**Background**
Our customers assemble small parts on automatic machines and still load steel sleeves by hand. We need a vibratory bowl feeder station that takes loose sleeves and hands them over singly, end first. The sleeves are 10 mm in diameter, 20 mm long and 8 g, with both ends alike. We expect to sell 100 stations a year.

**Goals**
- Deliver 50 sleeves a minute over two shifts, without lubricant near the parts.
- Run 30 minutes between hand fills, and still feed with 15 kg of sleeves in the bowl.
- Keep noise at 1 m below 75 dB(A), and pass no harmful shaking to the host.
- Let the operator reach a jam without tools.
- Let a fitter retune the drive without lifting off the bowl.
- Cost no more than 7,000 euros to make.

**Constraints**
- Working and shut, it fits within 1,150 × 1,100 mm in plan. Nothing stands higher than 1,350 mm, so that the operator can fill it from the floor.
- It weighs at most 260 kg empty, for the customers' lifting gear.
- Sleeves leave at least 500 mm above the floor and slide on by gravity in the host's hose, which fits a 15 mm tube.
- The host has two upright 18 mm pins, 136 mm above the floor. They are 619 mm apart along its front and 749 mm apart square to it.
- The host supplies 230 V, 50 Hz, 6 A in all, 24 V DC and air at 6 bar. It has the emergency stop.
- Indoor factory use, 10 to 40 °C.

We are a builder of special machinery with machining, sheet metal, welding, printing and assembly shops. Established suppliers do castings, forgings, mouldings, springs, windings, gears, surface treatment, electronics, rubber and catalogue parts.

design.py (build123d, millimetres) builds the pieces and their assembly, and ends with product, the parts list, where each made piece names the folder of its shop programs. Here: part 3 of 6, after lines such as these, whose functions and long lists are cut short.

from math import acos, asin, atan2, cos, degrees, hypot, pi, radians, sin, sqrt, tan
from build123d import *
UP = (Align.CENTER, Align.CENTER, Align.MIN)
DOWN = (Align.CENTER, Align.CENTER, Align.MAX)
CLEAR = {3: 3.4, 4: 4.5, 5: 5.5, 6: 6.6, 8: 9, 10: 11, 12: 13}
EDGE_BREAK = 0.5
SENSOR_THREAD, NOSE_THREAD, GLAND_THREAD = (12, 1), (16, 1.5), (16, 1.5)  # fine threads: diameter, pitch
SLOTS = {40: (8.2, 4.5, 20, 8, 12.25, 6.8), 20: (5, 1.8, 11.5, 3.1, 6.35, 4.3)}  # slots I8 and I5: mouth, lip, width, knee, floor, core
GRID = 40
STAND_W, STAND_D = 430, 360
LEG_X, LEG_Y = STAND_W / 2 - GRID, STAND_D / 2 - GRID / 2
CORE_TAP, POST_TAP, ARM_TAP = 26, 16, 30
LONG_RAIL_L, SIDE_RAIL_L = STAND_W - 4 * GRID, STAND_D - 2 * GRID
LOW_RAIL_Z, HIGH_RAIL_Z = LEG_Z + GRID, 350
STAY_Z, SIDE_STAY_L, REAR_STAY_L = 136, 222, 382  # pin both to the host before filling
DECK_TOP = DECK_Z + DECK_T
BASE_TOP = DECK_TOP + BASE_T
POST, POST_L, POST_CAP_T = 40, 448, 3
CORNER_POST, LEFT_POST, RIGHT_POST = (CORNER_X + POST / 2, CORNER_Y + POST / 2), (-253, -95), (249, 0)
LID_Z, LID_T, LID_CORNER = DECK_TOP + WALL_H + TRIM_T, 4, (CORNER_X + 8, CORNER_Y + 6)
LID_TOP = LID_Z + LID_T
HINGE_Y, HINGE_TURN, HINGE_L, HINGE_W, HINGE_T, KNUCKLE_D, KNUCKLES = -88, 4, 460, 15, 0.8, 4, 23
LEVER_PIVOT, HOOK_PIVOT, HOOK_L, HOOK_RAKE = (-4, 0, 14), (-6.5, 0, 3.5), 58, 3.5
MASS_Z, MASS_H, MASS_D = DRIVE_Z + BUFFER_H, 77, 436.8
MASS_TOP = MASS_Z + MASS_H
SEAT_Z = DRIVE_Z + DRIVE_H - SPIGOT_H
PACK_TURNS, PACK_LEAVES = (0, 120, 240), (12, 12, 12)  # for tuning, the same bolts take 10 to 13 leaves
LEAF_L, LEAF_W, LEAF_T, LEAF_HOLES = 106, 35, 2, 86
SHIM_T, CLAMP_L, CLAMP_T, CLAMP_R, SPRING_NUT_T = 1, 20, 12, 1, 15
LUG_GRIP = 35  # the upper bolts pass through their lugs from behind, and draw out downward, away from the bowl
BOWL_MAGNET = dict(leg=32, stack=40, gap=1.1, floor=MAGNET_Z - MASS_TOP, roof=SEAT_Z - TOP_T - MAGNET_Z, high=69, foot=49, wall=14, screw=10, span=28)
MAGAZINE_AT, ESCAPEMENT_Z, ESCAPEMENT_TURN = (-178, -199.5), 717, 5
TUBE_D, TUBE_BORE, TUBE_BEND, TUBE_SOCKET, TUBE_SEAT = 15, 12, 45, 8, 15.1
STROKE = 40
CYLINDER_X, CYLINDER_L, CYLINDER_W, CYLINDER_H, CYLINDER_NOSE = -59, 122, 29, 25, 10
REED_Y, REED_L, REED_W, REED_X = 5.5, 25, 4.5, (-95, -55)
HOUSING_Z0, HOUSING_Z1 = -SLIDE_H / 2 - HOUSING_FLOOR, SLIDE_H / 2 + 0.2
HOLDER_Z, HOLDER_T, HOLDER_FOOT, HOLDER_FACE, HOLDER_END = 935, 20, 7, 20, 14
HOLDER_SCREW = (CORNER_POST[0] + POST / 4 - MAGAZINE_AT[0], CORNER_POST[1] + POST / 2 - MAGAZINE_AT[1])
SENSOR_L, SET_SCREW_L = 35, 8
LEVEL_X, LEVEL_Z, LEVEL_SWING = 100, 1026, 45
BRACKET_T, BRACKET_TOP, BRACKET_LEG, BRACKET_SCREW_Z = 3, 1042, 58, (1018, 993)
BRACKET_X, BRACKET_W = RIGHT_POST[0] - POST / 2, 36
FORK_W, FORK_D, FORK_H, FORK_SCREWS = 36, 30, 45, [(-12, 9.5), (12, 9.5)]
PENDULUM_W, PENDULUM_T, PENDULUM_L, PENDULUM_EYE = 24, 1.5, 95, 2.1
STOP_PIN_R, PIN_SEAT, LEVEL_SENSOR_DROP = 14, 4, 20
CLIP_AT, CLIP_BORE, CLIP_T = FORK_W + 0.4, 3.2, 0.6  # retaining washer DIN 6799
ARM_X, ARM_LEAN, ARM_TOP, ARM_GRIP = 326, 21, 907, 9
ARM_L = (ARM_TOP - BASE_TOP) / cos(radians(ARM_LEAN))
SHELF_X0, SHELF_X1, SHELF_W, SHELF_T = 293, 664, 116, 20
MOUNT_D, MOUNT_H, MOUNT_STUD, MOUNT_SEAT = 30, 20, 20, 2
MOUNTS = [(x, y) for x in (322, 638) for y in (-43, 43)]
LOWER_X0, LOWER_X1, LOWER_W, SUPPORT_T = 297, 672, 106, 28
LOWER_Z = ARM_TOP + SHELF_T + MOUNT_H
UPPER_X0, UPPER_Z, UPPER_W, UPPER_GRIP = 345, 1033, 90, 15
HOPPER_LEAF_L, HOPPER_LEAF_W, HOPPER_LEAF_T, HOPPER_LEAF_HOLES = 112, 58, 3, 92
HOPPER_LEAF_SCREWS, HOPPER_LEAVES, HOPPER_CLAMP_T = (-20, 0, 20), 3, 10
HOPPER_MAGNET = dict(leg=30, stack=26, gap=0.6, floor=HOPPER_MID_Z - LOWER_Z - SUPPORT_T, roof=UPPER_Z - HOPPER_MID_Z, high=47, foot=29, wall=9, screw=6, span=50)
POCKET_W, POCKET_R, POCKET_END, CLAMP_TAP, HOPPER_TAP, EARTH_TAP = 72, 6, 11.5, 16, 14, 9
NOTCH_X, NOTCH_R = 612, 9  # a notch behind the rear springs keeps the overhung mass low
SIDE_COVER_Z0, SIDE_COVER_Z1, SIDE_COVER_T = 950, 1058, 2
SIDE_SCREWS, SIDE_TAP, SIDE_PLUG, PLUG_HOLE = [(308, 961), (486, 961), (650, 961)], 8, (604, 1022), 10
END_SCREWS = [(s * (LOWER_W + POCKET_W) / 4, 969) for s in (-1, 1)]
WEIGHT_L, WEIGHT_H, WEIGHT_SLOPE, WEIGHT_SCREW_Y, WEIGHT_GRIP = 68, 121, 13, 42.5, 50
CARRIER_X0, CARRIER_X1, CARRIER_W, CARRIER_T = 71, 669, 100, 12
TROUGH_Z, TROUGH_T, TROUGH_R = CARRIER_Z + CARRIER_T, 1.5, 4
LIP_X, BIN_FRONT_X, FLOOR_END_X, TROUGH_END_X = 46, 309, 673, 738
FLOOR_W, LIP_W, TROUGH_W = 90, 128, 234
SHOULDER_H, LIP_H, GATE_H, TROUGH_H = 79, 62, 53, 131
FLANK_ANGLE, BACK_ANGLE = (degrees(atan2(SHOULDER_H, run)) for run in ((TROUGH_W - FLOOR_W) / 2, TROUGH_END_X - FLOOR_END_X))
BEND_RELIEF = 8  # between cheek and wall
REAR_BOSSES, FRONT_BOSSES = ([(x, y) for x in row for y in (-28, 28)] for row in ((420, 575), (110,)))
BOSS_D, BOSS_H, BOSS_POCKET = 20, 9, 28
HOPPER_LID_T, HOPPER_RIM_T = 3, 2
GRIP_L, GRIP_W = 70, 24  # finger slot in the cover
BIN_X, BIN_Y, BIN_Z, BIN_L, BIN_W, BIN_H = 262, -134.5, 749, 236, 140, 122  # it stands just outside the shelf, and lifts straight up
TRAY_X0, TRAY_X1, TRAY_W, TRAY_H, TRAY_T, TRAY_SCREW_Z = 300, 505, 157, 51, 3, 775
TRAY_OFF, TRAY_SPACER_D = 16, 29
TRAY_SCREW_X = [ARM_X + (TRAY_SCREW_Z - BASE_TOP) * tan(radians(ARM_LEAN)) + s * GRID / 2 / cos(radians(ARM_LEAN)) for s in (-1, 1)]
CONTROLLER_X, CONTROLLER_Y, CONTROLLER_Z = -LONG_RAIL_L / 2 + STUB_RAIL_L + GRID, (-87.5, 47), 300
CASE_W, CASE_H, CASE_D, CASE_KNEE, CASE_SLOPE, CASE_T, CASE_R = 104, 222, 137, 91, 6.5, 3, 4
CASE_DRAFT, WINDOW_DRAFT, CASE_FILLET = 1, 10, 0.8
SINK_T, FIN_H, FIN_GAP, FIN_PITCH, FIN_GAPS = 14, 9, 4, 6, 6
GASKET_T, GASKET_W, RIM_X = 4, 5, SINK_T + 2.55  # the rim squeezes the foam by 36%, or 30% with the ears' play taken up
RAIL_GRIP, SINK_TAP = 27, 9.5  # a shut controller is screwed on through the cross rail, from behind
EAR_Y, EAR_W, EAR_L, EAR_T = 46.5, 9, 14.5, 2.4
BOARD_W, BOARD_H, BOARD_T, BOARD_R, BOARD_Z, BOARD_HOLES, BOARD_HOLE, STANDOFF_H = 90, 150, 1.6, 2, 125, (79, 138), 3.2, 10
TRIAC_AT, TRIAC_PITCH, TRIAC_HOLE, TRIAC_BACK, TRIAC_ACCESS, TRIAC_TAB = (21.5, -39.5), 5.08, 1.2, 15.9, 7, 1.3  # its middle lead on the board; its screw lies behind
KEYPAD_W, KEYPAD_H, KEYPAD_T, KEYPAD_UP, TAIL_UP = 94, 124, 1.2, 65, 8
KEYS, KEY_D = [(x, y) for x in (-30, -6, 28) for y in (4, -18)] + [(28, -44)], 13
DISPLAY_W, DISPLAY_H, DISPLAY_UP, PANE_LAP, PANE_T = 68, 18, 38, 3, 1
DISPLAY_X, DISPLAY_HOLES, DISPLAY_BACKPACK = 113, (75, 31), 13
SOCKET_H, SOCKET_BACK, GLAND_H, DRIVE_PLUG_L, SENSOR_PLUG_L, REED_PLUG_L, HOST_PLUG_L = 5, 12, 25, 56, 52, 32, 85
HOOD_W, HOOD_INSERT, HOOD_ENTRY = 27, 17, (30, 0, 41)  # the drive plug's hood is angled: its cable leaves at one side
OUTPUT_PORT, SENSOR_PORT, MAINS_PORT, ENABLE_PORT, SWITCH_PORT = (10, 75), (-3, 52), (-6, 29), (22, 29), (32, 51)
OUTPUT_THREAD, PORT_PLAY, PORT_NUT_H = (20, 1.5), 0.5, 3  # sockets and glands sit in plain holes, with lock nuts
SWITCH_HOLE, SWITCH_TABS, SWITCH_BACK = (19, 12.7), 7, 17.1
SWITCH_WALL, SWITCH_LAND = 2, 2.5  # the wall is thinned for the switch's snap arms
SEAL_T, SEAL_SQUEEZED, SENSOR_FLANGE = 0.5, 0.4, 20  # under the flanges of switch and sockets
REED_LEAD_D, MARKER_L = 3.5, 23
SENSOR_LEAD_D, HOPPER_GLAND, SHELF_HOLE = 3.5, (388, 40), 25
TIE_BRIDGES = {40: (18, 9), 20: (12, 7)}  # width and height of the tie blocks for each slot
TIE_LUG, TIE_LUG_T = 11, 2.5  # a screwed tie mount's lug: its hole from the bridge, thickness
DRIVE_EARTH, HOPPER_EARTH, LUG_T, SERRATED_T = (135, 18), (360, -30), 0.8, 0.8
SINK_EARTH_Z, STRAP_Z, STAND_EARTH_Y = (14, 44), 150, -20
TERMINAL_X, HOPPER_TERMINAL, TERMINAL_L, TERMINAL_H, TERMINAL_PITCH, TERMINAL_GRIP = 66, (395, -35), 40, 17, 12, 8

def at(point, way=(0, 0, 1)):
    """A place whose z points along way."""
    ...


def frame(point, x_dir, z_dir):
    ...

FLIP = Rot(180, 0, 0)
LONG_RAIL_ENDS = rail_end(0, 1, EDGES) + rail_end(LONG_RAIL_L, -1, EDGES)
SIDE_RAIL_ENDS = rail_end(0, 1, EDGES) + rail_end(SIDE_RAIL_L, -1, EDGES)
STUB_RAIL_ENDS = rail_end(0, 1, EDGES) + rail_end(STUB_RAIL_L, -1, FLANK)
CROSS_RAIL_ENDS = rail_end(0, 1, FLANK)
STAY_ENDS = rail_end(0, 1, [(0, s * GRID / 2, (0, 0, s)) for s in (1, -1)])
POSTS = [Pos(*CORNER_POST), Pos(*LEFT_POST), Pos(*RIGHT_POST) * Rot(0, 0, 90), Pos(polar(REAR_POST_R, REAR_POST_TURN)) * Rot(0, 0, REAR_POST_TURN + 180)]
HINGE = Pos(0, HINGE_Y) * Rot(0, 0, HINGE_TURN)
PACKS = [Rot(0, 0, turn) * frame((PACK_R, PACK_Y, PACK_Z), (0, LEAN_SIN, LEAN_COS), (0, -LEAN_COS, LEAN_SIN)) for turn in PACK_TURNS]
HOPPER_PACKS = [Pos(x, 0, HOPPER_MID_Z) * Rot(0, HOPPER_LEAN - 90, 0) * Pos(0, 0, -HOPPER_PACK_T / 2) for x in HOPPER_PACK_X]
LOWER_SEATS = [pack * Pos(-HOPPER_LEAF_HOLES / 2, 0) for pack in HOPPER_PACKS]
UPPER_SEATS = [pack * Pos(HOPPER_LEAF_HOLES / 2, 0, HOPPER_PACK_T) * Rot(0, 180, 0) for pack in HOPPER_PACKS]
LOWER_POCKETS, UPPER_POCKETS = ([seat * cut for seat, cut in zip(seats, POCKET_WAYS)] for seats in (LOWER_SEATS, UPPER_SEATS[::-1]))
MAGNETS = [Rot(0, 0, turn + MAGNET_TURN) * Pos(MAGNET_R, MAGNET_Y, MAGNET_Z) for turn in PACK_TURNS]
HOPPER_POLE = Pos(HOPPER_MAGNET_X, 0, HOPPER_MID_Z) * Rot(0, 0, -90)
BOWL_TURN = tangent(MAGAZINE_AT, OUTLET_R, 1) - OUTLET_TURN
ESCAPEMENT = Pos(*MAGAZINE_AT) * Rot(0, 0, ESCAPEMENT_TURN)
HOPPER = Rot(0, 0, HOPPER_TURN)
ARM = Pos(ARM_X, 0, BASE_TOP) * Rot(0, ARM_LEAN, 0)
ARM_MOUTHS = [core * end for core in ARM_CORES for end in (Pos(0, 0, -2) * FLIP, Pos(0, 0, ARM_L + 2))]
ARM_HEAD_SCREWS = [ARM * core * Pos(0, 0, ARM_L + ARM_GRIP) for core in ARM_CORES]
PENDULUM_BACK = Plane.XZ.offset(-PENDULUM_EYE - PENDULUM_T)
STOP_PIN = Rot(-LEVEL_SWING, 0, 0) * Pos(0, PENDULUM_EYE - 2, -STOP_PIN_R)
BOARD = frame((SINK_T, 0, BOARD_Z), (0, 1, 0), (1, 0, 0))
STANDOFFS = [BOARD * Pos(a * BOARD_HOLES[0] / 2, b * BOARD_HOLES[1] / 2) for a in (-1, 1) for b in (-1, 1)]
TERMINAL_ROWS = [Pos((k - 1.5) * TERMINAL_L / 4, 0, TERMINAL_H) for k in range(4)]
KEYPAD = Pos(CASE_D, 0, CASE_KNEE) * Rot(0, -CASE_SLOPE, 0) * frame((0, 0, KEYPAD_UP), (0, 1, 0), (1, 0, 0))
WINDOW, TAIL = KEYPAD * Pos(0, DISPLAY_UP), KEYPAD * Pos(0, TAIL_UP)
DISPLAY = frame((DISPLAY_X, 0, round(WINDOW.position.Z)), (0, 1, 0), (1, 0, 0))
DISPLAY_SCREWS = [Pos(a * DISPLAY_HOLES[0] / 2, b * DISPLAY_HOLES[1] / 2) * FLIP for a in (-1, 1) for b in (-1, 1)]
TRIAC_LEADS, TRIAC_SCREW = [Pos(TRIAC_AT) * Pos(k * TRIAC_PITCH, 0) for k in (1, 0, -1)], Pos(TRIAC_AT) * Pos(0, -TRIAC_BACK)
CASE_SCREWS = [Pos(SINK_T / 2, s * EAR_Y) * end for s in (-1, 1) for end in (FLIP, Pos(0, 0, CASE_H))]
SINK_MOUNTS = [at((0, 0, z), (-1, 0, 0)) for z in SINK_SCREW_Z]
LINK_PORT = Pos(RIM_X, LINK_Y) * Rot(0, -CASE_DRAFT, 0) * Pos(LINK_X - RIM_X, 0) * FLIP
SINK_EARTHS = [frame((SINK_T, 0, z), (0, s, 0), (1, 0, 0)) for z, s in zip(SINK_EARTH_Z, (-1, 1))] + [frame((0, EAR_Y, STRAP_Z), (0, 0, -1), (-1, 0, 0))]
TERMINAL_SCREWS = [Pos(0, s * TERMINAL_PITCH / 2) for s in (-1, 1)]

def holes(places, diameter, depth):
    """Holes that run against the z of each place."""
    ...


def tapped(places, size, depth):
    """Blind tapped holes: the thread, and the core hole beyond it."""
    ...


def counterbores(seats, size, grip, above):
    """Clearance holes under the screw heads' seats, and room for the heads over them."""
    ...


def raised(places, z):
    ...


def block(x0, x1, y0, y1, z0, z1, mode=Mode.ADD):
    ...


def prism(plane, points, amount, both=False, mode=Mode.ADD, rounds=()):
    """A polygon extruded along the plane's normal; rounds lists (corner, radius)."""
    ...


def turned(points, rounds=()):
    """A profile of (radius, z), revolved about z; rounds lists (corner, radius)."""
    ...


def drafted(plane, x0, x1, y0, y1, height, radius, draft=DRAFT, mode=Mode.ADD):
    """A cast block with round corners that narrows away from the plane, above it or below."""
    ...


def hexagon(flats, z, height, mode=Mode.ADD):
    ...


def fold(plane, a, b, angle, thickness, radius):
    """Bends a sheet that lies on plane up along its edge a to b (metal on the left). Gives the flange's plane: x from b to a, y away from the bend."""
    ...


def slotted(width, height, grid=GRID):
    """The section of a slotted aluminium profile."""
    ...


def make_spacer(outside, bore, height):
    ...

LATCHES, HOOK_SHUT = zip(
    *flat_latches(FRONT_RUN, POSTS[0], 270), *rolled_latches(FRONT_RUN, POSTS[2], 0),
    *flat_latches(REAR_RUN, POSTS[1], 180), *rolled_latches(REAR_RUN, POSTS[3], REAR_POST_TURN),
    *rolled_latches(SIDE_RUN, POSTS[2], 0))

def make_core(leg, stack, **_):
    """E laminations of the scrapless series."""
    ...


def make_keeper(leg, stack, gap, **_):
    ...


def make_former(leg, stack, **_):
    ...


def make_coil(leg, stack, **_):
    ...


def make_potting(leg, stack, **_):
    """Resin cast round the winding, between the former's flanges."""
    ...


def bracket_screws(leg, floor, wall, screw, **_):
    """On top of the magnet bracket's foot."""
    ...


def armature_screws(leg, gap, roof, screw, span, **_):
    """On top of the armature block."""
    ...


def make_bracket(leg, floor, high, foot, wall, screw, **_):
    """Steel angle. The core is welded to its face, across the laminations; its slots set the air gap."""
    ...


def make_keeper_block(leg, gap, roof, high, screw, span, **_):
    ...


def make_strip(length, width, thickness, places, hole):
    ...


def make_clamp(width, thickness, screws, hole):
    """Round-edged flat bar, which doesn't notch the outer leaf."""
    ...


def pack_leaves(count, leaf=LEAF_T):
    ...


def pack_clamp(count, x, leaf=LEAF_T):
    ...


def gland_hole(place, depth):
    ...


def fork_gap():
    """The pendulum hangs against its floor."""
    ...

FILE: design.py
def make_level_fork():
    """About the pendulum's pivot."""
    top = BRACKET_TOP - BRACKET_T - LEVEL_Z
    with BuildPart() as fork:
        with Locations((0, 0, top)):
            Box(FORK_W, FORK_D, FORK_H, align=DOWN)
        extrude(fork_gap(), FORK_D, mode=Mode.SUBTRACT)
        holes([pin * at((FORK_W / 2, 0, 0), (1, 0, 0)) for pin in (Pos(), STOP_PIN)], PIN_SEAT, FORK_W)
        tapped([Pos(x, y, top) for x, y in FORK_SCREWS], 4, 11)
        holes([at((0, FORK_D / 2, -LEVEL_SENSOR_DROP), (0, 1, 0))], SENSOR_THREAD[0], FORK_D / 2)
    return fork.part


def make_pendulum_pin():
    """Headed pin 4 h11 x 40, grooved for its clip."""
    shaft, groove, beyond = PIN_SEAT / 2 - 0.03, CLIP_BORE / 2, CLIP_AT + CLIP_T + 0.04
    with BuildPart() as pin:
        turned([(0, -1), (3, -1), (3, 0), (shaft, 0), (shaft, CLIP_AT), (groove, CLIP_AT), (groove, beyond), (shaft, beyond), (shaft, 39.5), (1.5, 40), (0, 40)])
    return pin.part


def make_pin_clip():
    with BuildPart() as clip:
        Cylinder(3.5, CLIP_T, align=UP)
        Hole(CLIP_BORE / 2)
        block(0, 4, -1.35, 1.35, 0, CLIP_T, Mode.SUBTRACT)
    return clip.part


def make_level_pendulum():
    side, blade = PENDULUM_W / 2, PENDULUM_BACK
    with BuildPart() as pendulum:
        prism(blade, [(-side, -PENDULUM_L), (side, -PENDULUM_L), (side, 0), (-side, 0)], PENDULUM_T)
        fold(blade, (side, 0), (-side, 0), 270, PENDULUM_T, PENDULUM_EYE)
        paddle = fold(blade, (-side, -PENDULUM_L), (side, -PENDULUM_L), 35, PENDULUM_T, 2 * PENDULUM_T)
        prism(paddle, [(0, 0), (PENDULUM_W, 0), (PENDULUM_W, 16), (0, 16)], PENDULUM_T, rounds=[(2, 6), (3, 6)])
    return pendulum.part


# ---------------------------------------------------------------- hopper


def make_hopper_arm():
    level = Plane.XY.rotated((0, -ARM_LEAN, 0))
    with BuildPart() as arm:
        extrude(Plane.XY.offset(-GRID) * slotted(2 * GRID, 2 * GRID), ARM_L + 2 * GRID)
        split(bisect_by=level)
        split(bisect_by=level.offset(ARM_TOP - BASE_TOP), keep=Keep.BOTTOM)
        holes(ARM_MOUTHS, 8, ARM_TAP)
    return arm.part


def make_hopper_shelf():
    with BuildPart() as shelf:
        block(SHELF_X0, SHELF_X1, -SHELF_W / 2, SHELF_W / 2, 0, SHELF_T)
        chamfer(shelf.edges().filter_by(Axis.Z), 2)
        counterbores([Pos(x, y, MOUNT_SEAT) * FLIP for x, y in MOUNTS] + raised(ARM_HEAD_SCREWS, -ARM_TOP), 8, SHELF_T, SHELF_T)
        holes([Pos(*HOPPER_GLAND, SHELF_T)], SHELF_HOLE, SHELF_T)
    return shelf.part


def spring_pockets(pockets):
    with BuildSketch(*map(Plane, pockets), mode=Mode.PRIVATE) as plan:
        RectangleRounded(POCKET_W, 2 * SUPPORT_T, POCKET_R, align=(Align.CENTER, Align.MIN))
    extrude(plan.sketch, HOPPER_LEAF_L / 2, mode=Mode.SUBTRACT)


def clamp_screws(seats):
    return [seat * Pos(0, y) for seat in seats for y in HOPPER_LEAF_SCREWS]


def lower_support_threads():
    """Round its edges: places, size and depth."""
    return [
        (clamp_screws(raised(LOWER_SEATS, -LOWER_Z)), 6, CLAMP_TAP),
        ([at((x, s * LOWER_W / 2, z - LOWER_Z), (0, s, 0)) for x, z in SIDE_SCREWS for s in (-1, 1)], 6, SIDE_TAP),
        ([at((LOWER_X0, y, z - LOWER_Z), (-1, 0, 0)) for y, z in END_SCREWS], 5, SIDE_TAP),
        ([at((LOWER_X1, s * WEIGHT_SCREW_Y, SUPPORT_T / 2), (1, 0, 0)) for s in (-1, 1)], 8, HOPPER_TAP - 2),
    ]


def make_lower_support():
    with BuildPart() as support:
        block(LOWER_X0, LOWER_X1, -LOWER_W / 2, LOWER_W / 2, 0, SUPPORT_T)
        with BuildSketch(Plane.XY.shift_origin((LOWER_X1, 0, 0))):
            RectangleRounded(2 * (LOWER_X1 - NOTCH_X), POCKET_W, NOTCH_R)
        extrude(amount=SUPPORT_T, mode=Mode.SUBTRACT)
        spring_pockets(raised(LOWER_POCKETS, -LOWER_Z))
        for places, size, depth in lower_support_threads():
            tapped(places, size, depth)
        tapped([Pos(x, y) * FLIP for x, y in MOUNTS], 8, MOUNT_STUD + 1)
        tapped(raised([HOPPER_POLE * screw for screw in bracket_screws(**HOPPER_MAGNET)], -LOWER_Z - HOPPER_MAGNET["wall"]), 6, HOPPER_TAP)
        tapped([Pos(*HOPPER_EARTH, SUPPORT_T)], 4, EARTH_TAP)
        tapped([Pos(*HOPPER_TERMINAL, SUPPORT_T) * screw for screw in TERMINAL_SCREWS], 3, EARTH_TAP)
        gland_hole(Pos(*HOPPER_GLAND) * FLIP, SUPPORT_T)
    return support.part


def make_upper_support():
    with BuildPart() as support:
        block(UPPER_X0, CARRIER_X1, -UPPER_W / 2, UPPER_W / 2, 0, SUPPORT_T)
        spring_pockets(raised(UPPER_POCKETS, -UPPER_Z))
        tapped(clamp_screws(raised(UPPER_SEATS, -UPPER_Z)), 6, CLAMP_TAP)
        holes([Pos(x, y, SUPPORT_T) for x, y in REAR_BOSSES], CLEAR[6], SUPPORT_T)
        counterbores(raised([HOPPER_POLE * screw for screw in armature_screws(**HOPPER_MAGNET)], UPPER_GRIP - UPPER_Z), 6, SUPPORT_T, SUPPORT_T)
    return support.part


def make_hopper_leaf_spring():
    return make_strip(HOPPER_LEAF_L, HOPPER_LEAF_W, HOPPER_LEAF_T, [(s * HOPPER_LEAF_HOLES / 2, y) for s in (-1, 1) for y in HOPPER_LEAF_SCREWS], CLEAR[6])


def make_hopper_shim():
    return make_strip(CLAMP_L, HOPPER_LEAF_W, SHIM_T, [(0, y) for y in HOPPER_LEAF_SCREWS], CLEAR[6])


def make_hopper_clamp():
    return make_clamp(HOPPER_LEAF_W, HOPPER_CLAMP_T, HOPPER_LEAF_SCREWS, CLEAR[6])


def make_hopper_magnet_core():
    return make_core(**HOPPER_MAGNET)


def make_hopper_coil_former():
    return make_former(**HOPPER_MAGNET)


def make_hopper_magnet_coil():
    return make_coil(**HOPPER_MAGNET)


def make_hopper_coil_potting():
    return make_potting(**HOPPER_MAGNET)


def make_hopper_magnet_bracket():
    return make_bracket(**HOPPER_MAGNET)


def make_hopper_armature():
    return make_keeper(**HOPPER_MAGNET)


def make_hopper_armature_block():
    return make_keeper_block(**HOPPER_MAGNET)


def make_counterweight():
    with BuildPart() as weight:
        prism(Plane.XZ, [(0, 0), (WEIGHT_L, 0), (WEIGHT_L, WEIGHT_H - WEIGHT_SLOPE), (0, WEIGHT_H)], LOWER_W / 2, both=True)
        counterbores([at((WEIGHT_GRIP, s * WEIGHT_SCREW_Y, SUPPORT_T / 2), (1, 0, 0)) for s in (-1, 1)], 8, WEIGHT_GRIP, WEIGHT_L)
    return weight.part


def make_side_cover():
    with BuildPart() as cover:
        block(LOWER_X0, LOWER_X1 - 2, SIDE_COVER_Z0, SIDE_COVER_Z1, 0, SIDE_COVER_T)
        fillet(cover.edges().filter_by(Axis.Z), 2)
        holes([Pos(*screw, SIDE_COVER_T) for screw in SIDE_SCREWS], CLEAR[6], SIDE_COVER_T)
        holes([Pos(*SIDE_PLUG, SIDE_COVER_T)], PLUG_HOLE, SIDE_COVER_T)
    return cover.part


def make_end_cover():
    """It shuts the hopper drive toward the hood."""
    side = LOWER_W / 2 + SIDE_COVER_T
    with BuildPart() as cover:
        block(-side, side, SIDE_COVER_Z0, SIDE_COVER_Z1, 0, SIDE_COVER_T)
        fillet(cover.edges().filter_by(Axis.Z), 2)
        holes([Pos(*screw, SIDE_COVER_T) for screw in END_SCREWS], CLEAR[5], SIDE_COVER_T)
    return cover.part


def make_blanking_plug():
    with BuildPart() as plug:
        turned([(0, -5), (4.5, -5), (5.4, -SIDE_COVER_T), (5, -SIDE_COVER_T), (5, 0), (6.5, 0), (6, 1.2), (0, 1.6)])
        holes([Pos()], 8, 5)
    return plug.part


def make_trough_carrier():
    with BuildPart() as carrier:
        block(CARRIER_X0, CARRIER_X1, -CARRIER_W / 2, CARRIER_W / 2, 0, CARRIER_T)
        for diameter, depth in ((CLEAR[6], CARRIER_T), (BOSS_POCKET, BOSS_H)):
            holes([Pos(x, y, CARRIER_T) for x, y in REAR_BOSSES + FRONT_BOSSES], diameter, depth)
    return carrier.part


def make_trough_boss():
    """Tapped M6, and welded all round under the floor. Its screw clamps it on the floor of its pocket, so no preload passes through the weld."""
    return make_spacer(BOSS_D, 6, BOSS_H)


def setback(angle):
    """From a corner of the trough to where its bend begins."""
    return (TROUGH_R + TROUGH_T) * tan(radians(angle / 2))


def make_trough():
    """One blank: floor, sloping flanks, upright walls and the chute's cheeks. Back and gate are welded in."""
    t, edge, side = TROUGH_T, FLOOR_W / 2 - setback(FLANK_ANGLE), TROUGH_W / 2

    def flat(plane, x, y, z):
        point = plane.to_local_coords(Vector(x, y, z))
        return Vector(point.X, point.Y)

    with BuildPart() as trough:
        prism(Plane.XY, [(LIP_X, -edge), (FLOOR_END_X, -edge), (FLOOR_END_X, 0), (LIP_X, 0)], t)
        flank = fold(Plane.XY, (LIP_X, -edge), (FLOOR_END_X, -edge), FLANK_ANGLE, t, TROUGH_R)
        rear, front = (flat(flank, x, -side, SHOULDER_H) - Vector(0, setback(90 - FLANK_ANGLE)) for x in (TROUGH_END_X, BIN_FRONT_X))
        lip = flat(flank, LIP_X, -LIP_W / 2, (LIP_W - FLOOR_W) / 2 * tan(radians(FLANK_ANGLE)))
        root = front + (lip - front).normalized() * BEND_RELIEF
        prism(flank, [(0, 0), (lip.X, 0), lip, root, (front.X, root.Y), front, rear], t)
        wall = fold(flank, front, rear, 90 - FLANK_ANGLE, t, TROUGH_R)
        top = flat(wall, BIN_FRONT_X, -side, TROUGH_H)
        prism(wall, [(0, 0), (top.X, 0), top, (0, top.Y)], t)
        crease = flank.from_local_coords(root) - flank.from_local_coords(lip)
        cheek = fold(flank, lip, root, flank.z_dir.get_angle(Vector(0, 0, 1).cross(crease)), t, TROUGH_R)
        prism(cheek, [(0, 0), (crease.length, 0), flat(cheek, LIP_X, -LIP_W / 2, LIP_H), (0, t)], t, rounds=[(2, 12)])
        mirror(about=Plane.XZ)
    return trough.part


def make_trough_back():
    t, side, rise = TROUGH_T, TROUGH_W / 2 - TROUGH_T, sin(radians(BACK_ANGLE))
    knee, slope = SHOULDER_H + setback(90 - BACK_ANGLE), (SHOULDER_H - t) / rise - setback(90 - BACK_ANGLE)
    foot, neck = (FLOOR_W / 2 + z / tan(radians(FLANK_ANGLE)) - t / sin(radians(FLANK_ANGLE)) for z in (t, t + slope * rise))
    with BuildPart() as back:
        prism(Plane.XY, [(-neck, knee), (neck, knee), (side, knee + t), (side, TROUGH_H), (-side, TROUGH_H), (-side, knee + t)], t)
        lower = fold(Plane.XY, (-neck, knee), (neck, knee), 90 - BACK_ANGLE, t, TROUGH_R)
        prism(lower, [(0, 0), (2 * neck, 0), (neck + foot, slope), (neck - foot, slope)], t, rounds=[(2, TROUGH_R), (3, TROUGH_R)])
    return back.part


def make_trough_gate():
    """The bin's front wall; parts pass under it."""
    side, knee = TROUGH_W / 2 - TROUGH_T, SHOULDER_H + 1
    foot = side - (knee - GATE_H) * (TROUGH_W - FLOOR_W) / 2 / SHOULDER_H
    with BuildPart() as gate:
        prism(Plane.XY, [(-foot, GATE_H), (foot, GATE_H), (side, knee), (side, TROUGH_H), (-side, TROUGH_H), (-side, knee)], TROUGH_T, rounds=[(2, TROUGH_R), (5, TROUGH_R)])
    return gate.part


def make_hopper_cover():
    with BuildPart() as cover:
        with BuildSketch():
            RectangleRounded(TROUGH_END_X - BIN_FRONT_X - 10, TROUGH_W - 10, 3)
            SlotOverall(GRIP_L, GRIP_W, mode=Mode.SUBTRACT)
        extrude(amount=-HOPPER_LID_T)
    return cover.part


def make_cover_edging():
    """Rubber profile round the hopper's cover: its lip lies on the rim, its back centres it."""
    length = TROUGH_END_X - BIN_FRONT_X
    with BuildPart() as edging:
        Box(length - 1, TROUGH_W - 1, HOPPER_RIM_T, align=UP)
        Box(length - 4, TROUGH_W - 4, HOPPER_LID_T + HOPPER_RIM_T, align=DOWN)
        Box(length - 24, TROUGH_W - 24, 20, mode=Mode.SUBTRACT)
        add(make_hopper_cover(), mode=Mode.SUBTRACT)
    return edging.part


def make_bin():
    """Open-fronted storage bin, 230 x 150 x 125, with stacking rim, hanging lip and label pocket."""
    wall, nose, chin, lip, rim, proud = 2, 30, 18, 72, 12, 5
    back, side = BIN_L - wall, BIN_W / 2
    outline = [(nose, 0), (back, 0), (back, BIN_H), (nose, BIN_H), (0, lip), (0, chin)]
    with BuildPart() as box:
        prism(Plane.XZ, outline, side, both=True)
        fillet(box.edges().filter_by(Axis.Z).group_by(Axis.X)[-1], 6)
        prism(Plane.XZ, [outline[0], (nose + proud, 0), (nose + proud, BIN_H), *outline[3:]], side + proud, both=True)
        with BuildSketch(Plane.XY.offset(BIN_H)) as band_plan:
            with Locations((nose, 0)):
                Rectangle(BIN_L + proud - nose, BIN_W + 2 * proud, align=(Align.MIN, Align.CENTER))
            fillet(band_plan.vertices().group_by(Axis.X)[-1], 6)
        extrude(amount=-rim)
        prism(Plane.XZ, [(BIN_L + x, BIN_H - z) for x, z in ((0, 0), (11, 0), (11, 8), (9, 8), (9, wall), (0, wall))], side - 1, both=True, rounds=[(1, wall)])
        with BuildPart(mode=Mode.SUBTRACT) as room:
            prism(Plane.XZ, [(nose + 1, wall), (back - wall, wall), (back - wall, BIN_H), (wall + 1, BIN_H), (wall + 1, chin + 1)], side - wall, both=True)
            block(nose - proud, back + wall, -side - wall, side + wall, BIN_H - proud, BIN_H)
            fillet(room.edges().filter_by(Axis.Z).filter_by_position(Axis.X, back - proud, back + proud), 4)
        block(0, proud, wall - side, side - wall, lip - 8, BIN_H, Mode.SUBTRACT)
        block(0, 1.5, -48, 48, chin + 6, lip, Mode.SUBTRACT)
    return box.part


def make_bin_tray():
    """It lies toward -y from its spacers at y = 0."""
    t, bend = TRAY_T, 2 * TRAY_T
    a, b, c, d = (TRAY_X0, bend - TRAY_W), (TRAY_X1 - bend, bend - TRAY_W), (TRAY_X1 - bend, -bend), (TRAY_X0, -bend)
    with BuildPart() as tray:
        prism(Plane.XY, [a, b, c, d], t)
        for start, end in ((a, (b[0] - 1, b[1])), ((b[0], b[1] + 1), (c[0], c[1] - 1)), ((c[0] - 1, c[1]), d)):
            length = (Vector(end) - Vector(start)).length
            prism(fold(Plane.XY, start, end, 90, t, t), [(0, 0), (length, 0), (length, TRAY_H - bend), (0, TRAY_H - bend)], t, rounds=[(2, 2), (3, 2)])
        holes([at((x, 0, TRAY_SCREW_Z - BIN_Z + t), (0, 1, 0)) for x in TRAY_SCREW_X], CLEAR[8], t)
    return tray.part


def make_tray_spacer():
    return make_spacer(TRAY_SPACER_D, CLEAR[8], TRAY_OFF)


# ---------------------------------------------------------------- controllers; x runs from the rail to the front


def sink_section():
    with BuildSketch(mode=Mode.PRIVATE) as section:
        Rectangle(SINK_T, CASE_W, align=(Align.MIN, Align.CENTER))
        with Locations(*[(0, s * (BOARD_HOLES[0] / 2 - k * FIN_PITCH)) for s in (-1, 1) for k in range(FIN_GAPS)]):
            SlotOverall(2 * FIN_H, FIN_GAP, mode=Mode.SUBTRACT)
        fillet([corner for corner in section.vertices() if not 0.1 < corner.X < SINK_T - 0.1], EDGE_BREAK)
    return section.sketch


def make_heat_sink():
    with BuildPart() as sink:
        extrude(sink_section(), CASE_H)
        tapped(SINK_MOUNTS, 5, SINK_TAP)
        holes([*STANDOFFS, BOARD * TRIAC_SCREW], 3, SINK_T)
        tapped(CASE_SCREWS + SINK_EARTHS, 4, EARTH_TAP)
    return sink.part


def make_case_gasket():
    with BuildPart() as gasket:
        with BuildSketch():
            RectangleRounded(CASE_W, CASE_H, CASE_R)
            RectangleRounded(CASE_W - 2 * GASKET_W, CASE_H - 2 * GASKET_W, 1, mode=Mode.SUBTRACT)
        extrude(amount=GASKET_T)
    return gasket.part


def port(place):
    return frame((CASE_D, *place), (0, 1, 0), (1, 0, 0))


def case_form(inset):
    """The case's outside as a solid, or its hollow."""
    with BuildPart(mode=Mode.PRIVATE) as form:
        drafted(Plane.YZ.offset(RIM_X), inset - CASE_W / 2, CASE_W / 2 - inset, inset, CASE_H - inset, CASE_D - inset - RIM_X, CASE_R - inset / 3, CASE_DRAFT)
        split(bisect_by=Plane(KEYPAD).offset(-inset), keep=Keep.BOTTOM)
        front = [edge for edge in form.edges() if edge.bounding_box().min.X > CASE_D / 2]
        fillet([edge for edge in front if abs(edge.center().Z - CASE_KNEE) > 1], 2.5 - inset / 2)
        if inset:
            w, h = (size / 2 + SWITCH_LAND for size in SWITCH_HOLE)
            drafted(Plane(port(SWITCH_PORT)).offset(-inset), -w, w, -h, h, inset - SWITCH_WALL, 2.5, 40)
    return form.part

def moulded_case():
    """As it leaves its two-plate mould: nothing in it lies across the draw."""
    w, h = DISPLAY_W / 2, DISPLAY_H / 2
    posts = [(place, -Plane(KEYPAD).to_local_coords(place.position).Z - CASE_T) for place in (DISPLAY * screw for screw in DISPLAY_SCREWS)]
    with BuildPart() as case:
        add(case_form(0))
        for rim in (Plane(place * Location(Plane.YZ.offset(RIM_X - SINK_T / 2))) for place in CASE_SCREWS):
            drafted(rim, -EAR_W / 2, EAR_W / 2, 0, EAR_T, -EAR_L, 1, CASE_DRAFT)
            drafted(rim, -EAR_W / 2, EAR_W / 2, -CASE_T - 1, EAR_T, 6, 2.5, 20)
        add(case_form(CASE_T), mode=Mode.SUBTRACT)
        shell = case.part
        with BuildPart() as bosses:
            for place, length in posts:
                with Locations(place):
                    Cone(2.4, 2.2, length + 1, align=DOWN)
        fillet(new_edges(shell, bosses.part, combined=case.part), CASE_FILLET)
        holes([port(OUTPUT_PORT)], OUTPUT_THREAD[0] + PORT_PLAY, CASE_T)
        holes([port(place) for place in (SENSOR_PORT, MAINS_PORT, ENABLE_PORT)], GLAND_THREAD[0] + PORT_PLAY, CASE_T)
        for place, length in posts:
            with Locations(place):
                Cone(0.8, 0.95, length + 0.5, align=DOWN, mode=Mode.SUBTRACT)
        with Locations(port(SWITCH_PORT)):
            Box(*SWITCH_HOLE, CASE_T, align=DOWN, mode=Mode.SUBTRACT)
        drafted(Plane(WINDOW), -w - PANE_LAP, w + PANE_LAP, -h - PANE_LAP, h + PANE_LAP, -PANE_T, 2, WINDOW_DRAFT, Mode.SUBTRACT)
        fillet(case.faces().sort_by_distance(WINDOW.position)[0].edges(), CASE_FILLET)
        drafted(Plane(WINDOW), -w, w, -h, h, -CASE_T - 1, 1.5, WINDOW_DRAFT, Mode.SUBTRACT)
        drafted(Plane(TAIL), -12, 12, -3, 3, -CASE_T - 1, 1.5, WINDOW_DRAFT, Mode.SUBTRACT)
    return case.part


def case_drillings():
    """Places, diameter and depth."""
    return [([place * Pos(0, 0, EAR_T) for place in CASE_SCREWS], CLEAR[4], EAR_T), ([LINK_PORT], GLAND_THREAD[0] + PORT_PLAY, CASE_T + 1)]


def make_controller_case():
    """Its four ears are screwed to the heat sink's ends."""
    with BuildPart() as case:
        add(moulded_case())
        for drilling in case_drillings():
            holes(*drilling)
    return case.part


def make_display_pane():
    with BuildPart() as pane:
        with BuildSketch():
            RectangleRounded(DISPLAY_W + 2 * PANE_LAP - 2, DISPLAY_H + 2 * PANE_LAP - 2, 2)
        extrude(amount=PANE_T)
    return pane.part


def make_display():
    """A 16 x 2 character module, 80 x 36, with its bus adapter on the back."""
    with BuildPart() as display:
        Box(80, 36, BOARD_T, align=DOWN)
        Box(71, 24, 7, align=UP)
        Box(42, 19, DISPLAY_BACKPACK - 7, align=DOWN)
        Box(14, 7, DISPLAY_BACKPACK, align=DOWN)
        holes(raised(DISPLAY_SCREWS, -BOARD_T), 2.5, BOARD_T)
    return display.part


def make_keypad():
    with BuildPart() as keypad:
        with BuildSketch():
            RectangleRounded(KEYPAD_W, KEYPAD_H, 3)
        extrude(amount=KEYPAD_T)
        with BuildSketch(Plane.XY.offset(KEYPAD_T)):
            with Locations((0, DISPLAY_UP)):
                RectangleRounded(DISPLAY_W + 2 * PANE_LAP, DISPLAY_H + 2 * PANE_LAP, 2)
            with Locations(*KEYS):
                Circle(KEY_D / 2)
        extrude(amount=0.8)
        with Locations((0, DISPLAY_UP)):
            Box(DISPLAY_W, DISPLAY_H, 6, mode=Mode.SUBTRACT)
    return keypad.part


def make_controller_board():
    with BuildPart() as board:
        with BuildSketch():
            RectangleRounded(BOARD_W, BOARD_H, BOARD_R)
            with GridLocations(*BOARD_HOLES, 2, 2):
                Circle(BOARD_HOLE / 2, mode=Mode.SUBTRACT)
        extrude(amount=BOARD_T)
        holes(raised(TRIAC_LEADS, BOARD_T), TRIAC_HOLE, BOARD_T)
        holes(raised([TRIAC_SCREW], BOARD_T), TRIAC_ACCESS, BOARD_T)
    return board.part


def make_hopper_controller_board():
    return make_controller_board()


def make_triac():
    """TO-220 with an insulated tab, lying on the heat sink; its leads are spread, and bent up through the board at y = 0."""
    bend, top = 2.6, STANDOFF_H + BOARD_T + 1
    with BuildPart() as triac:
        block(-5, 5, -TRIAC_BACK - 2.8, -3, 0, TRIAC_TAB)
        block(-5, 5, -12.2, -3, 0, 4.5)
        holes([Pos(0, -TRIAC_BACK, TRIAC_TAB)], 3.8, TRIAC_TAB)
        for k in (-1, 0, 1):
            lead = [(k * TRIAC_PITCH / 2, bend), (k * TRIAC_PITCH / 2, 4), (k * TRIAC_PITCH, 8), (k * TRIAC_PITCH, top)]
            block(lead[0][0] - 0.4, lead[0][0] + 0.4, -3, 0, bend, bend + 0.5)
            prism(Plane.XZ, [(x + 0.4, z) for x, z in lead] + [(x - 0.4, z) for x, z in lead[::-1]], 0.25, both=True)
    return triac.part


def make_standoff():
    with BuildPart() as standoff:
        hexagon(5.5, 0, STANDOFF_H)
        Cylinder(1.5, 4, align=DOWN)
        holes([Pos(0, 0, STANDOFF_H)], 3, 8)
    return standoff.part


def make_gland():
    with BuildPart() as gland:
        turned([(0, -8), (8, -8), (8, 1), (7.6, 1), (7.6, 5.5), (10.6, 5.5), (10.6, 19), (10, 20.1), (7.6, GLAND_H), (0, GLAND_H)])
        hexagon(19, 0, 3.5)
        Hole(3.5)
    return gland.part


def make_rocker_switch():
    with BuildPart() as switch:
        Box(*SWITCH_HOLE, 11, align=DOWN)
        Box(21, 15, 2, align=UP)
        prism(Plane.XZ, [(-8.3, 2), (8.3, 2), (8.3, 5.1), (-8.3, 3)], 5, both=True)
        with GridLocations(SWITCH_TABS, 0, 2, 1):
            Box(0.8, 4.8, SWITCH_BACK, align=DOWN)
    return switch.part


def make_switch_seal():
    with BuildPart() as seal:
        with BuildSketch():
            RectangleRounded(22, 16, 1)
            Rectangle(*SWITCH_HOLE, mode=Mode.SUBTRACT)
        extrude(amount=SEAL_T)
    return seal.part


def make_output_socket():
    with BuildPart() as socket:
        with BuildSketch(Plane.XY.offset(SEAL_SQUEEZED)):
            RectangleRounded(HOOD_W, HOOD_W, 6)
        extrude(amount=SOCKET_H - SEAL_SQUEEZED)
        with Locations((0, 0, -SOCKET_BACK)):
            Cylinder(OUTPUT_THREAD[0] / 2, SOCKET_BACK + SEAL_SQUEEZED, align=UP)
        holes([Pos(0, 0, SOCKET_H)], HOOD_INSERT, 10)
        jaw = [(4, -4), (3.2, 11), (2.2, 11), (1.6, 9), (2.05, 8), (2.05, 0)]
        for plane in (Plane.YZ.offset(HOOD_W / 2), Plane.YZ.offset(-HOOD_W / 2 - 1.5)):  # the locking bail snaps over the hood's pegs
            prism(plane, [(y, SOCKET_H + z) for y, z in jaw] + [(-y, SOCKET_H + z) for y, z in jaw[::-1]], 1.5)
    return socket.part


def make_drive_plug():
    with BuildPart() as plug:
        with BuildSketch():
            RectangleRounded(HOOD_W, HOOD_W, 8)
        extrude(amount=DRIVE_PLUG_L)
        fillet(plug.edges().group_by(Axis.Z)[-1], 5)
        Cylinder(HOOD_INSERT / 2, 9, align=DOWN)
        with Locations(at(HOOD_ENTRY, (1, 0, 0))):
            Cylinder(8, HOOD_ENTRY[0], align=DOWN)
        fillet(plug.edges().sort_by(Axis.X)[-1], 4)
        with BuildSketch(Plane(at(HOOD_ENTRY, (1, 0, 0))).offset(-6)):
            RegularPolygon(8.5, 6, major_radius=False)
        extrude(amount=-7)
        with Locations(at((0, 0, 7), (1, 0, 0))):
            Cylinder(2, HOOD_W + 5)
        with Locations(*[at((s * 3.5, HOOD_W / 2, 7), (0, 1, 0)) for s in (-1, 1)]):  # rivet heads
            Cone(1.8, 1.2, 0.8, align=UP)
        with Locations((0, 0, DRIVE_PLUG_L)):  # the insert's fixing screw
            Cone(3.5, 3, 1.5, align=UP)
        block(-3.5, 3.5, -0.4, 0.4, DRIVE_PLUG_L + 0.7, DRIVE_PLUG_L + 1.5, Mode.SUBTRACT)
    return plug.part


def make_sensor_socket():
    with BuildPart() as socket:
        hexagon(17, SEAL_SQUEEZED, SOCKET_H - SEAL_SQUEEZED)
        with Locations((0, 0, SEAL_SQUEEZED)):
            Cylinder(SENSOR_FLANGE / 2, 1.5, align=UP)
        with Locations((0, 0, -SOCKET_BACK)):
            Cylinder(GLAND_THREAD[0] / 2, SOCKET_BACK + SEAL_SQUEEZED, align=UP)
        holes([Pos(0, 0, SOCKET_H)], 12, 10)
    return socket.part


def make_round_plug(thread, diameter, length):
    """Sensor plug with its threaded nose under z = 0."""
    rim = diameter / 2
    with BuildPart() as plug:
        turned([(0, -8), (thread / 2, -8), (thread / 2, 0), (rim, 0), (rim, 0.2 * length), (rim - 1, 0.22 * length), (rim, 0.25 * length), (rim, 0.7 * length), (0.55 * rim, length), (0, length)])
    return plug.part


def make_host_plug():
    """Heavy-duty hood; the cable leaves its gland at z = 0."""
    with BuildPart() as plug:
        with BuildSketch(Plane.XY.offset(-30)):
            RectangleRounded(46, 36, 6)
        with BuildSketch(Plane.XY.offset(-HOST_PLUG_L)):
            RectangleRounded(60, 43, 5)
        loft()
        turned([(0, -30), (12, -30), (12, -10), (8, 0), (0, 0)])
        hexagon(27, -28, 10)
        with Locations(at((0, 0, 10 - HOST_PLUG_L), (1, 0, 0))):
            Cylinder(3, 70)
        with Locations((0, 0, -HOST_PLUG_L)):
            Box(48, 32, 10, align=UP, mode=Mode.SUBTRACT)
    return plug.part


def make_cable_marker():
    """A sleeve round the lead, with a pocket for its label."""
    wall = REED_LEAD_D / 2 + 0.8
    with BuildPart() as marker:
        with BuildSketch():
            Circle(wall)
            with Locations((0, wall + 0.6)):
                RectangleRounded(7, 2.4, 0.8)
                Rectangle(5.4, 0.8, mode=Mode.SUBTRACT)
            Circle(REED_LEAD_D / 2, mode=Mode.SUBTRACT)
        extrude(amount=MARKER_L / 2, both=True)
    return marker.part


def tie_bridge(width, height):
    """Ties pass under it either way."""
    with BuildSketch(mode=Mode.PRIVATE) as plan:
        RectangleRounded(width, width, width / 6)
    extrude(plan.sketch, height)
    with Locations(Pos(0, 0, 3), Pos(0, 0, 3) * Rot(0, 0, 90)):
        Box(width, width / 3, height / 2 - 1, align=UP, mode=Mode.SUBTRACT)


def make_tie_block(grid):
    """It clips into a profile's slot that runs along x."""
    (mouth, lip), (width, height) = SLOTS[grid][:2], TIE_BRIDGES[grid]
    barb = [(mouth / 2 - 0.05, 0), (mouth / 2 - 0.05, -lip), (mouth / 2 + 0.4, -lip), (mouth / 2 - 0.6, -lip - 2.5), (mouth / 2 - 1.2, -lip - 2.5), (mouth / 2 - 1.2, 0)]
    with BuildPart() as mount:
        tie_bridge(width, height)
        for side in (-1, 1):
            prism(Plane.YZ, [(side * y, z) for y, z in barb], width / 3, both=True)
    return mount.part


def make_tie_mount():
    width, height = TIE_BRIDGES[POST // 2]
    with BuildPart() as mount:
        tie_bridge(width, height)
        with BuildSketch():
            SlotCenterPoint((-TIE_LUG / 2, 0), (-TIE_LUG, 0), width - 3)
        extrude(amount=TIE_LUG_T)
        holes([Pos(-TIE_LUG, 0, TIE_LUG_T)], CLEAR[4], TIE_LUG_T)
    return mount.part


def make_terminal():
    """Three poles along y, each with four push-in ports from above."""
    screws = raised(TERMINAL_SCREWS, TERMINAL_H)
    with BuildPart() as strip:
        Box(TERMINAL_L, 3 * TERMINAL_PITCH - 3, TERMINAL_H, align=UP)
        holes([row * Pos(0, k * TERMINAL_PITCH) for row in TERMINAL_ROWS for k in (-1, 0, 1)], 4, 10)
        holes(screws, CLEAR[3], TERMINAL_H)
        holes(screws, 6, TERMINAL_H - TERMINAL_GRIP)
    return strip.part


# ---------------------------------------------------------------- places of the copies

LONG_RAILS = [Pos(-LONG_RAIL_L / 2, y, z) for y, z in ((-LEG_Y, LOW_RAIL_Z), (LEG_Y, LOW_RAIL_Z), (LEG_Y, HIGH_RAIL_Z))]
SIDE_RAILS = [Pos(s * (STAND_W - GRID) / 2, -SIDE_RAIL_L / 2, LOW_RAIL_Z) * Rot(0, 0, 90) for s in (-1, 1)]
STUB_RAIL = Pos(-LONG_RAIL_L / 2, -LEG_Y, HIGH_RAIL_Z)
CROSS_RAIL = Pos(CONTROLLER_X - GRID / 2, LEG_Y - GRID / 2, HIGH_RAIL_Z) * Rot(0, 0, -90)
SIDE_STAY = Pos(-STAND_W / 2, -LEG_Y, STAY_Z) * Rot(0, 0, 180)
REAR_STAY = Pos(LEG_X - GRID / 2, STAND_D / 2, STAY_Z) * Rot(0, 0, 90)
RAILS = {
    **{f"Long rail-{k + 1}": [rail * end for end in LONG_RAIL_ENDS] for k, rail in enumerate(LONG_RAILS)},
    **{f"Side rail-{k + 1}": [rail * end for end in SIDE_RAIL_ENDS] for k, rail in enumerate(SIDE_RAILS)},
    "Stub rail-1": [STUB_RAIL * end for end in STUB_RAIL_ENDS],
    "Cross rail-1": [CROSS_RAIL * end for end in CROSS_RAIL_ENDS],
    "Side stay-1": [SIDE_STAY * end for end in STAY_ENDS],
    "Rear stay-1": [REAR_STAY * end for end in STAY_ENDS],
}
CONNECTORS = [end for ends in RAILS.values() for end in ends]
HALF_HINGES = [SIDE_STAY * Pos(SIDE_STAY_L, 0), REAR_STAY * Pos(REAR_STAY_L, 0)]
ALONG_X = frame((0, 0, 0), (0, 0, 1), (1, 0, 0))

LEVER_OPEN = (0, 0, 0, 0, 160, 160, 0, 0, 174, 100)
HOOK_HANG = (*HOOK_SHUT[:4], 90, 90, *HOOK_SHUT[6:])
LEVERS = [latch * Pos(LEVER_PIVOT) * Rot(0, -angle, 0) for latch, angle in zip(LATCHES, LEVER_OPEN)]
HOOKS = [lever * Pos(HOOK_PIVOT) * Rot(0, angle, 0) for lever, angle in zip(LEVERS, HOOK_HANG)]
SLOT_EDGING = Pos(0, 0, DECK_TOP) * POSTS[3] * Pos(-POST / 4, POST / 2)
HINGE_PIN = Pos(0, 0, LID_TOP + KNUCKLE_D / 2) * HINGE
COLLAR = HOPPER * Pos(0, 0, LID_TOP + LID_T)

PACK_ENDS = [(pack, count, s * LEAF_HOLES / 2) for s in (-1, 1) for pack, count in zip(PACKS, PACK_LEAVES)]
HOPPER_SEATS = [HOPPER * seat for seat in LOWER_SEATS + UPPER_SEATS]
LEAVES = [pack * leaf for pack, count in zip(PACKS, PACK_LEAVES) for leaf in pack_leaves(count)]
HOPPER_SPRINGS = [HOPPER * pack * leaf for pack in HOPPER_PACKS for leaf in pack_leaves(HOPPER_LEAVES, HOPPER_LEAF_T)]
CLAMPS = [pack * pack_clamp(count, x) for pack, count, x in PACK_ENDS]
HOPPER_CLAMPS = [seat * pack_clamp(HOPPER_LEAVES, 0, HOPPER_LEAF_T) for seat in HOPPER_SEATS]
HOPPER_SHIMS = [leaf * Pos(s * HOPPER_LEAF_HOLES / 2, 0, z) for s, z in ((-1, -SHIM_T), (1, HOPPER_LEAF_T)) for leaf in HOPPER_SPRINGS]
SPRING_WASHERS = [pack * Pos(LEAF_HOLES / 2, 0, -LUG_GRIP) * FLIP for pack in PACKS]
BRACKET_SCREWS = [magnet * screw for magnet in MAGNETS for screw in bracket_screws(**BOWL_MAGNET)]
JACKETS = [Pos(0, 0, MASS_Z) * Rot(0, 0, turn) for turn in PACK_TURNS]
POLE = HOPPER * HOPPER_POLE
HOPPER_COIL = POLE * Rot(0, 180, 0)  # its leads leave under the core
BOWL = Pos(0, 0, SEAT_Z) * Rot(0, 0, BOWL_TURN)
SLIDE = Pos(0, 0, ESCAPEMENT_Z) * ESCAPEMENT
CYLINDER = SLIDE * Pos(CYLINDER_X, 0)
REED_SWITCHES = [CYLINDER * Pos(x, s * REED_Y, REED_W - CYLINDER_H / 2) for x, s in zip(REED_X, (1, -1))]
HOLDER = Pos(*MAGAZINE_AT, HOLDER_Z)
LEVEL = Pos(LEVEL_X, 0, LEVEL_Z)
PENDULUM_PINS = [LEVEL * place * Pos(-FORK_W / 2, 0) * ALONG_X for place in (Pos(), STOP_PIN)]
BACKLOG_SENSOR = HOLDER * Pos(0, 0, HOLDER_T / 2)
LEVEL_SENSOR = LEVEL * at((0, PENDULUM_EYE + 2 * PENDULUM_T, -LEVEL_SENSOR_DROP), (0, 1, 0))
SENSOR_NUT = LEVEL * frame((0, FORK_D / 2, -LEVEL_SENSOR_DROP), (1, 0, 0), (0, 1, 0))
SET_SCREWS = [HOLDER * at((0, TUBE_D / 2 + SET_SCREW_L, 0), (0, 1, 0)), SLIDE * at((STROKE, -TUBE_D / 2 - SET_SCREW_L, HOUSING_Z0 + TUBE_SOCKET / 2), (0, -1, 0))]
POST_NUTS = [frame((BRACKET_X + POST / 4, -POST / 2, z), (0, 0, 1), (0, -1, 0)) for z in BRACKET_SCREW_Z] + [HOLDER * frame((*HOLDER_SCREW, 0), (0, 0, 1), (0, 1, 0))]
SIDE_COVERS = [HOPPER * Location(Plane.XZ.offset(y)) for y in (LOWER_W / 2, -LOWER_W / 2 - SIDE_COVER_T)]
SIDE_FACE = LOWER_W / 2 + SIDE_COVER_T
TROUGH = HOPPER * Pos(0, 0, TROUGH_Z)
TROUGH_WASHERS = [HOPPER * Pos(x, y, UPPER_Z) * FLIP for x, y in REAR_BOSSES]
BIN = HOPPER * Pos(BIN_X, BIN_Y, BIN_Z)
HOPPER_MOUTH = TROUGH * Pos((BIN_FRONT_X + TROUGH_END_X) / 2, 0, TROUGH_H)
TRAY_NUTS = [HOPPER * frame((x, -GRID, TRAY_SCREW_Z), (sin(radians(ARM_LEAN)), 0, cos(radians(ARM_LEAN))), (0, -1, 0)) for x in TRAY_SCREW_X]
CONTROLLERS = [Pos(CONTROLLER_X, y, CONTROLLER_Z) for y in CONTROLLER_Y]
NUT_SEATS = [place * Pos(0, 0, -CASE_T) * FLIP for place in (*map(port, (OUTPUT_PORT, SENSOR_PORT, MAINS_PORT, ENABLE_PORT)), LINK_PORT)]
GLANDS = [box * port(place) for box in CONTROLLERS for place in (MAINS_PORT, ENABLE_PORT)] + [Pos(0, 0, MASS_TOP), HOPPER * Pos(*HOPPER_GLAND, LOWER_Z) * FLIP] + [box * LINK_PORT for box in CONTROLLERS]
TERMINALS = [Pos(TERMINAL_X, 0, MASS_TOP), HOPPER * Pos(*HOPPER_TERMINAL, LOWER_Z + SUPPORT_T)]
EARTH_SCREWS = [
    Pos(*DRIVE_EARTH, MASS_TOP) * Rot(0, 0, 180), HOPPER * Pos(*HOPPER_EARTH, LOWER_Z + SUPPORT_T) * Rot(0, 0, 90),
    *[box * place for box in CONTROLLERS for place in SINK_EARTHS[:2]], CONTROLLERS[0] * SINK_EARTHS[2],
]
STAND_EARTH = Pos(CONTROLLER_X - GRID / 2, STAND_EARTH_Y, HIGH_RAIL_Z + GRID) * Rot(0, 0, 90)
TIE_BLOCKS = [
    ("Cross rail-1", frame((CONTROLLER_X - GRID / 2, -70, HIGH_RAIL_Z - GRID), (0, 1, 0), (0, 0, -1))),
    *[("Long rail-3", frame((x, LEG_Y, HIGH_RAIL_Z - GRID), (1, 0, 0), (0, 0, -1))) for x in (-20, 85)],
    *[("Leg-4", frame((LEG_X + GRID / 2, STAND_D / 2, z), (0, 0, 1), (0, 1, 0))) for z in (345, 515)],
    ("Hopper arm-1", HOPPER * ARM * frame((GRID / 2, GRID, 90), (0, 0, 1), (0, 1, 0))),
]
POST_TIE_BLOCKS = [  # on the rear faces of the corner post and the right post
    *[("Post-1", frame((CORNER_POST[0] + POST / 4, CORNER_POST[1] + POST / 2, z), (0, 0, 1), (0, 1, 0))) for z in (680, 860)],
    *[("Post-3", frame((RIGHT_POST[0] - POST / 4, RIGHT_POST[1] + POST / 2, z), (0, 0, 1), (0, 1, 0))) for z in (710, 860, 1010)],
]
# The loose plugs hang by their cables; z points along the cable
HOST_PLUGS = [Pos(*point) * Rot(0, 0, 90) for point in ((-50, 222, 207), (2, 260, 175), (52, 260, 138))] + [Pos(124, 376, 82) * Rot(0, -75, 0) * Rot(0, 0, 90)]
REED_PLUGS = [at((-445, -125, 372), (0.45, 0, 0.9)), at((-455, -140, 365), (0.8, 0, 0.6))]
MARKERS = [at((-368, -198, 680), (0.55, -0.25, 0.8)), at((-401, -138, 413), (0.6, 0, 0.8))]


# ---------------------------------------------------------------- words for the product


def copies(name, count, first=1):
    return [f"{name}-{k}" for k in range(first, first + count)]


def ones(*names, number=1):
    return [f"{name}-{number}" for name in names]


def spot(place, x=0, y=0, z=0):
    return [round(v, 3) for v in (place * Pos(x, y, z)).position]


def way(place, x=0, y=0, z=1):
    return [round(v, 6) for v in (place * Pos(x, y, z)).position - place.position]


def put(names, come=None, travel=60, **more):
    step = {"put": [names] if isinstance(names, str) else names, **more}
    return {**step, "from": list(come), "travel": travel} if come else step


def group(name, *steps):
    return {"group": name, "steps": list(steps)}
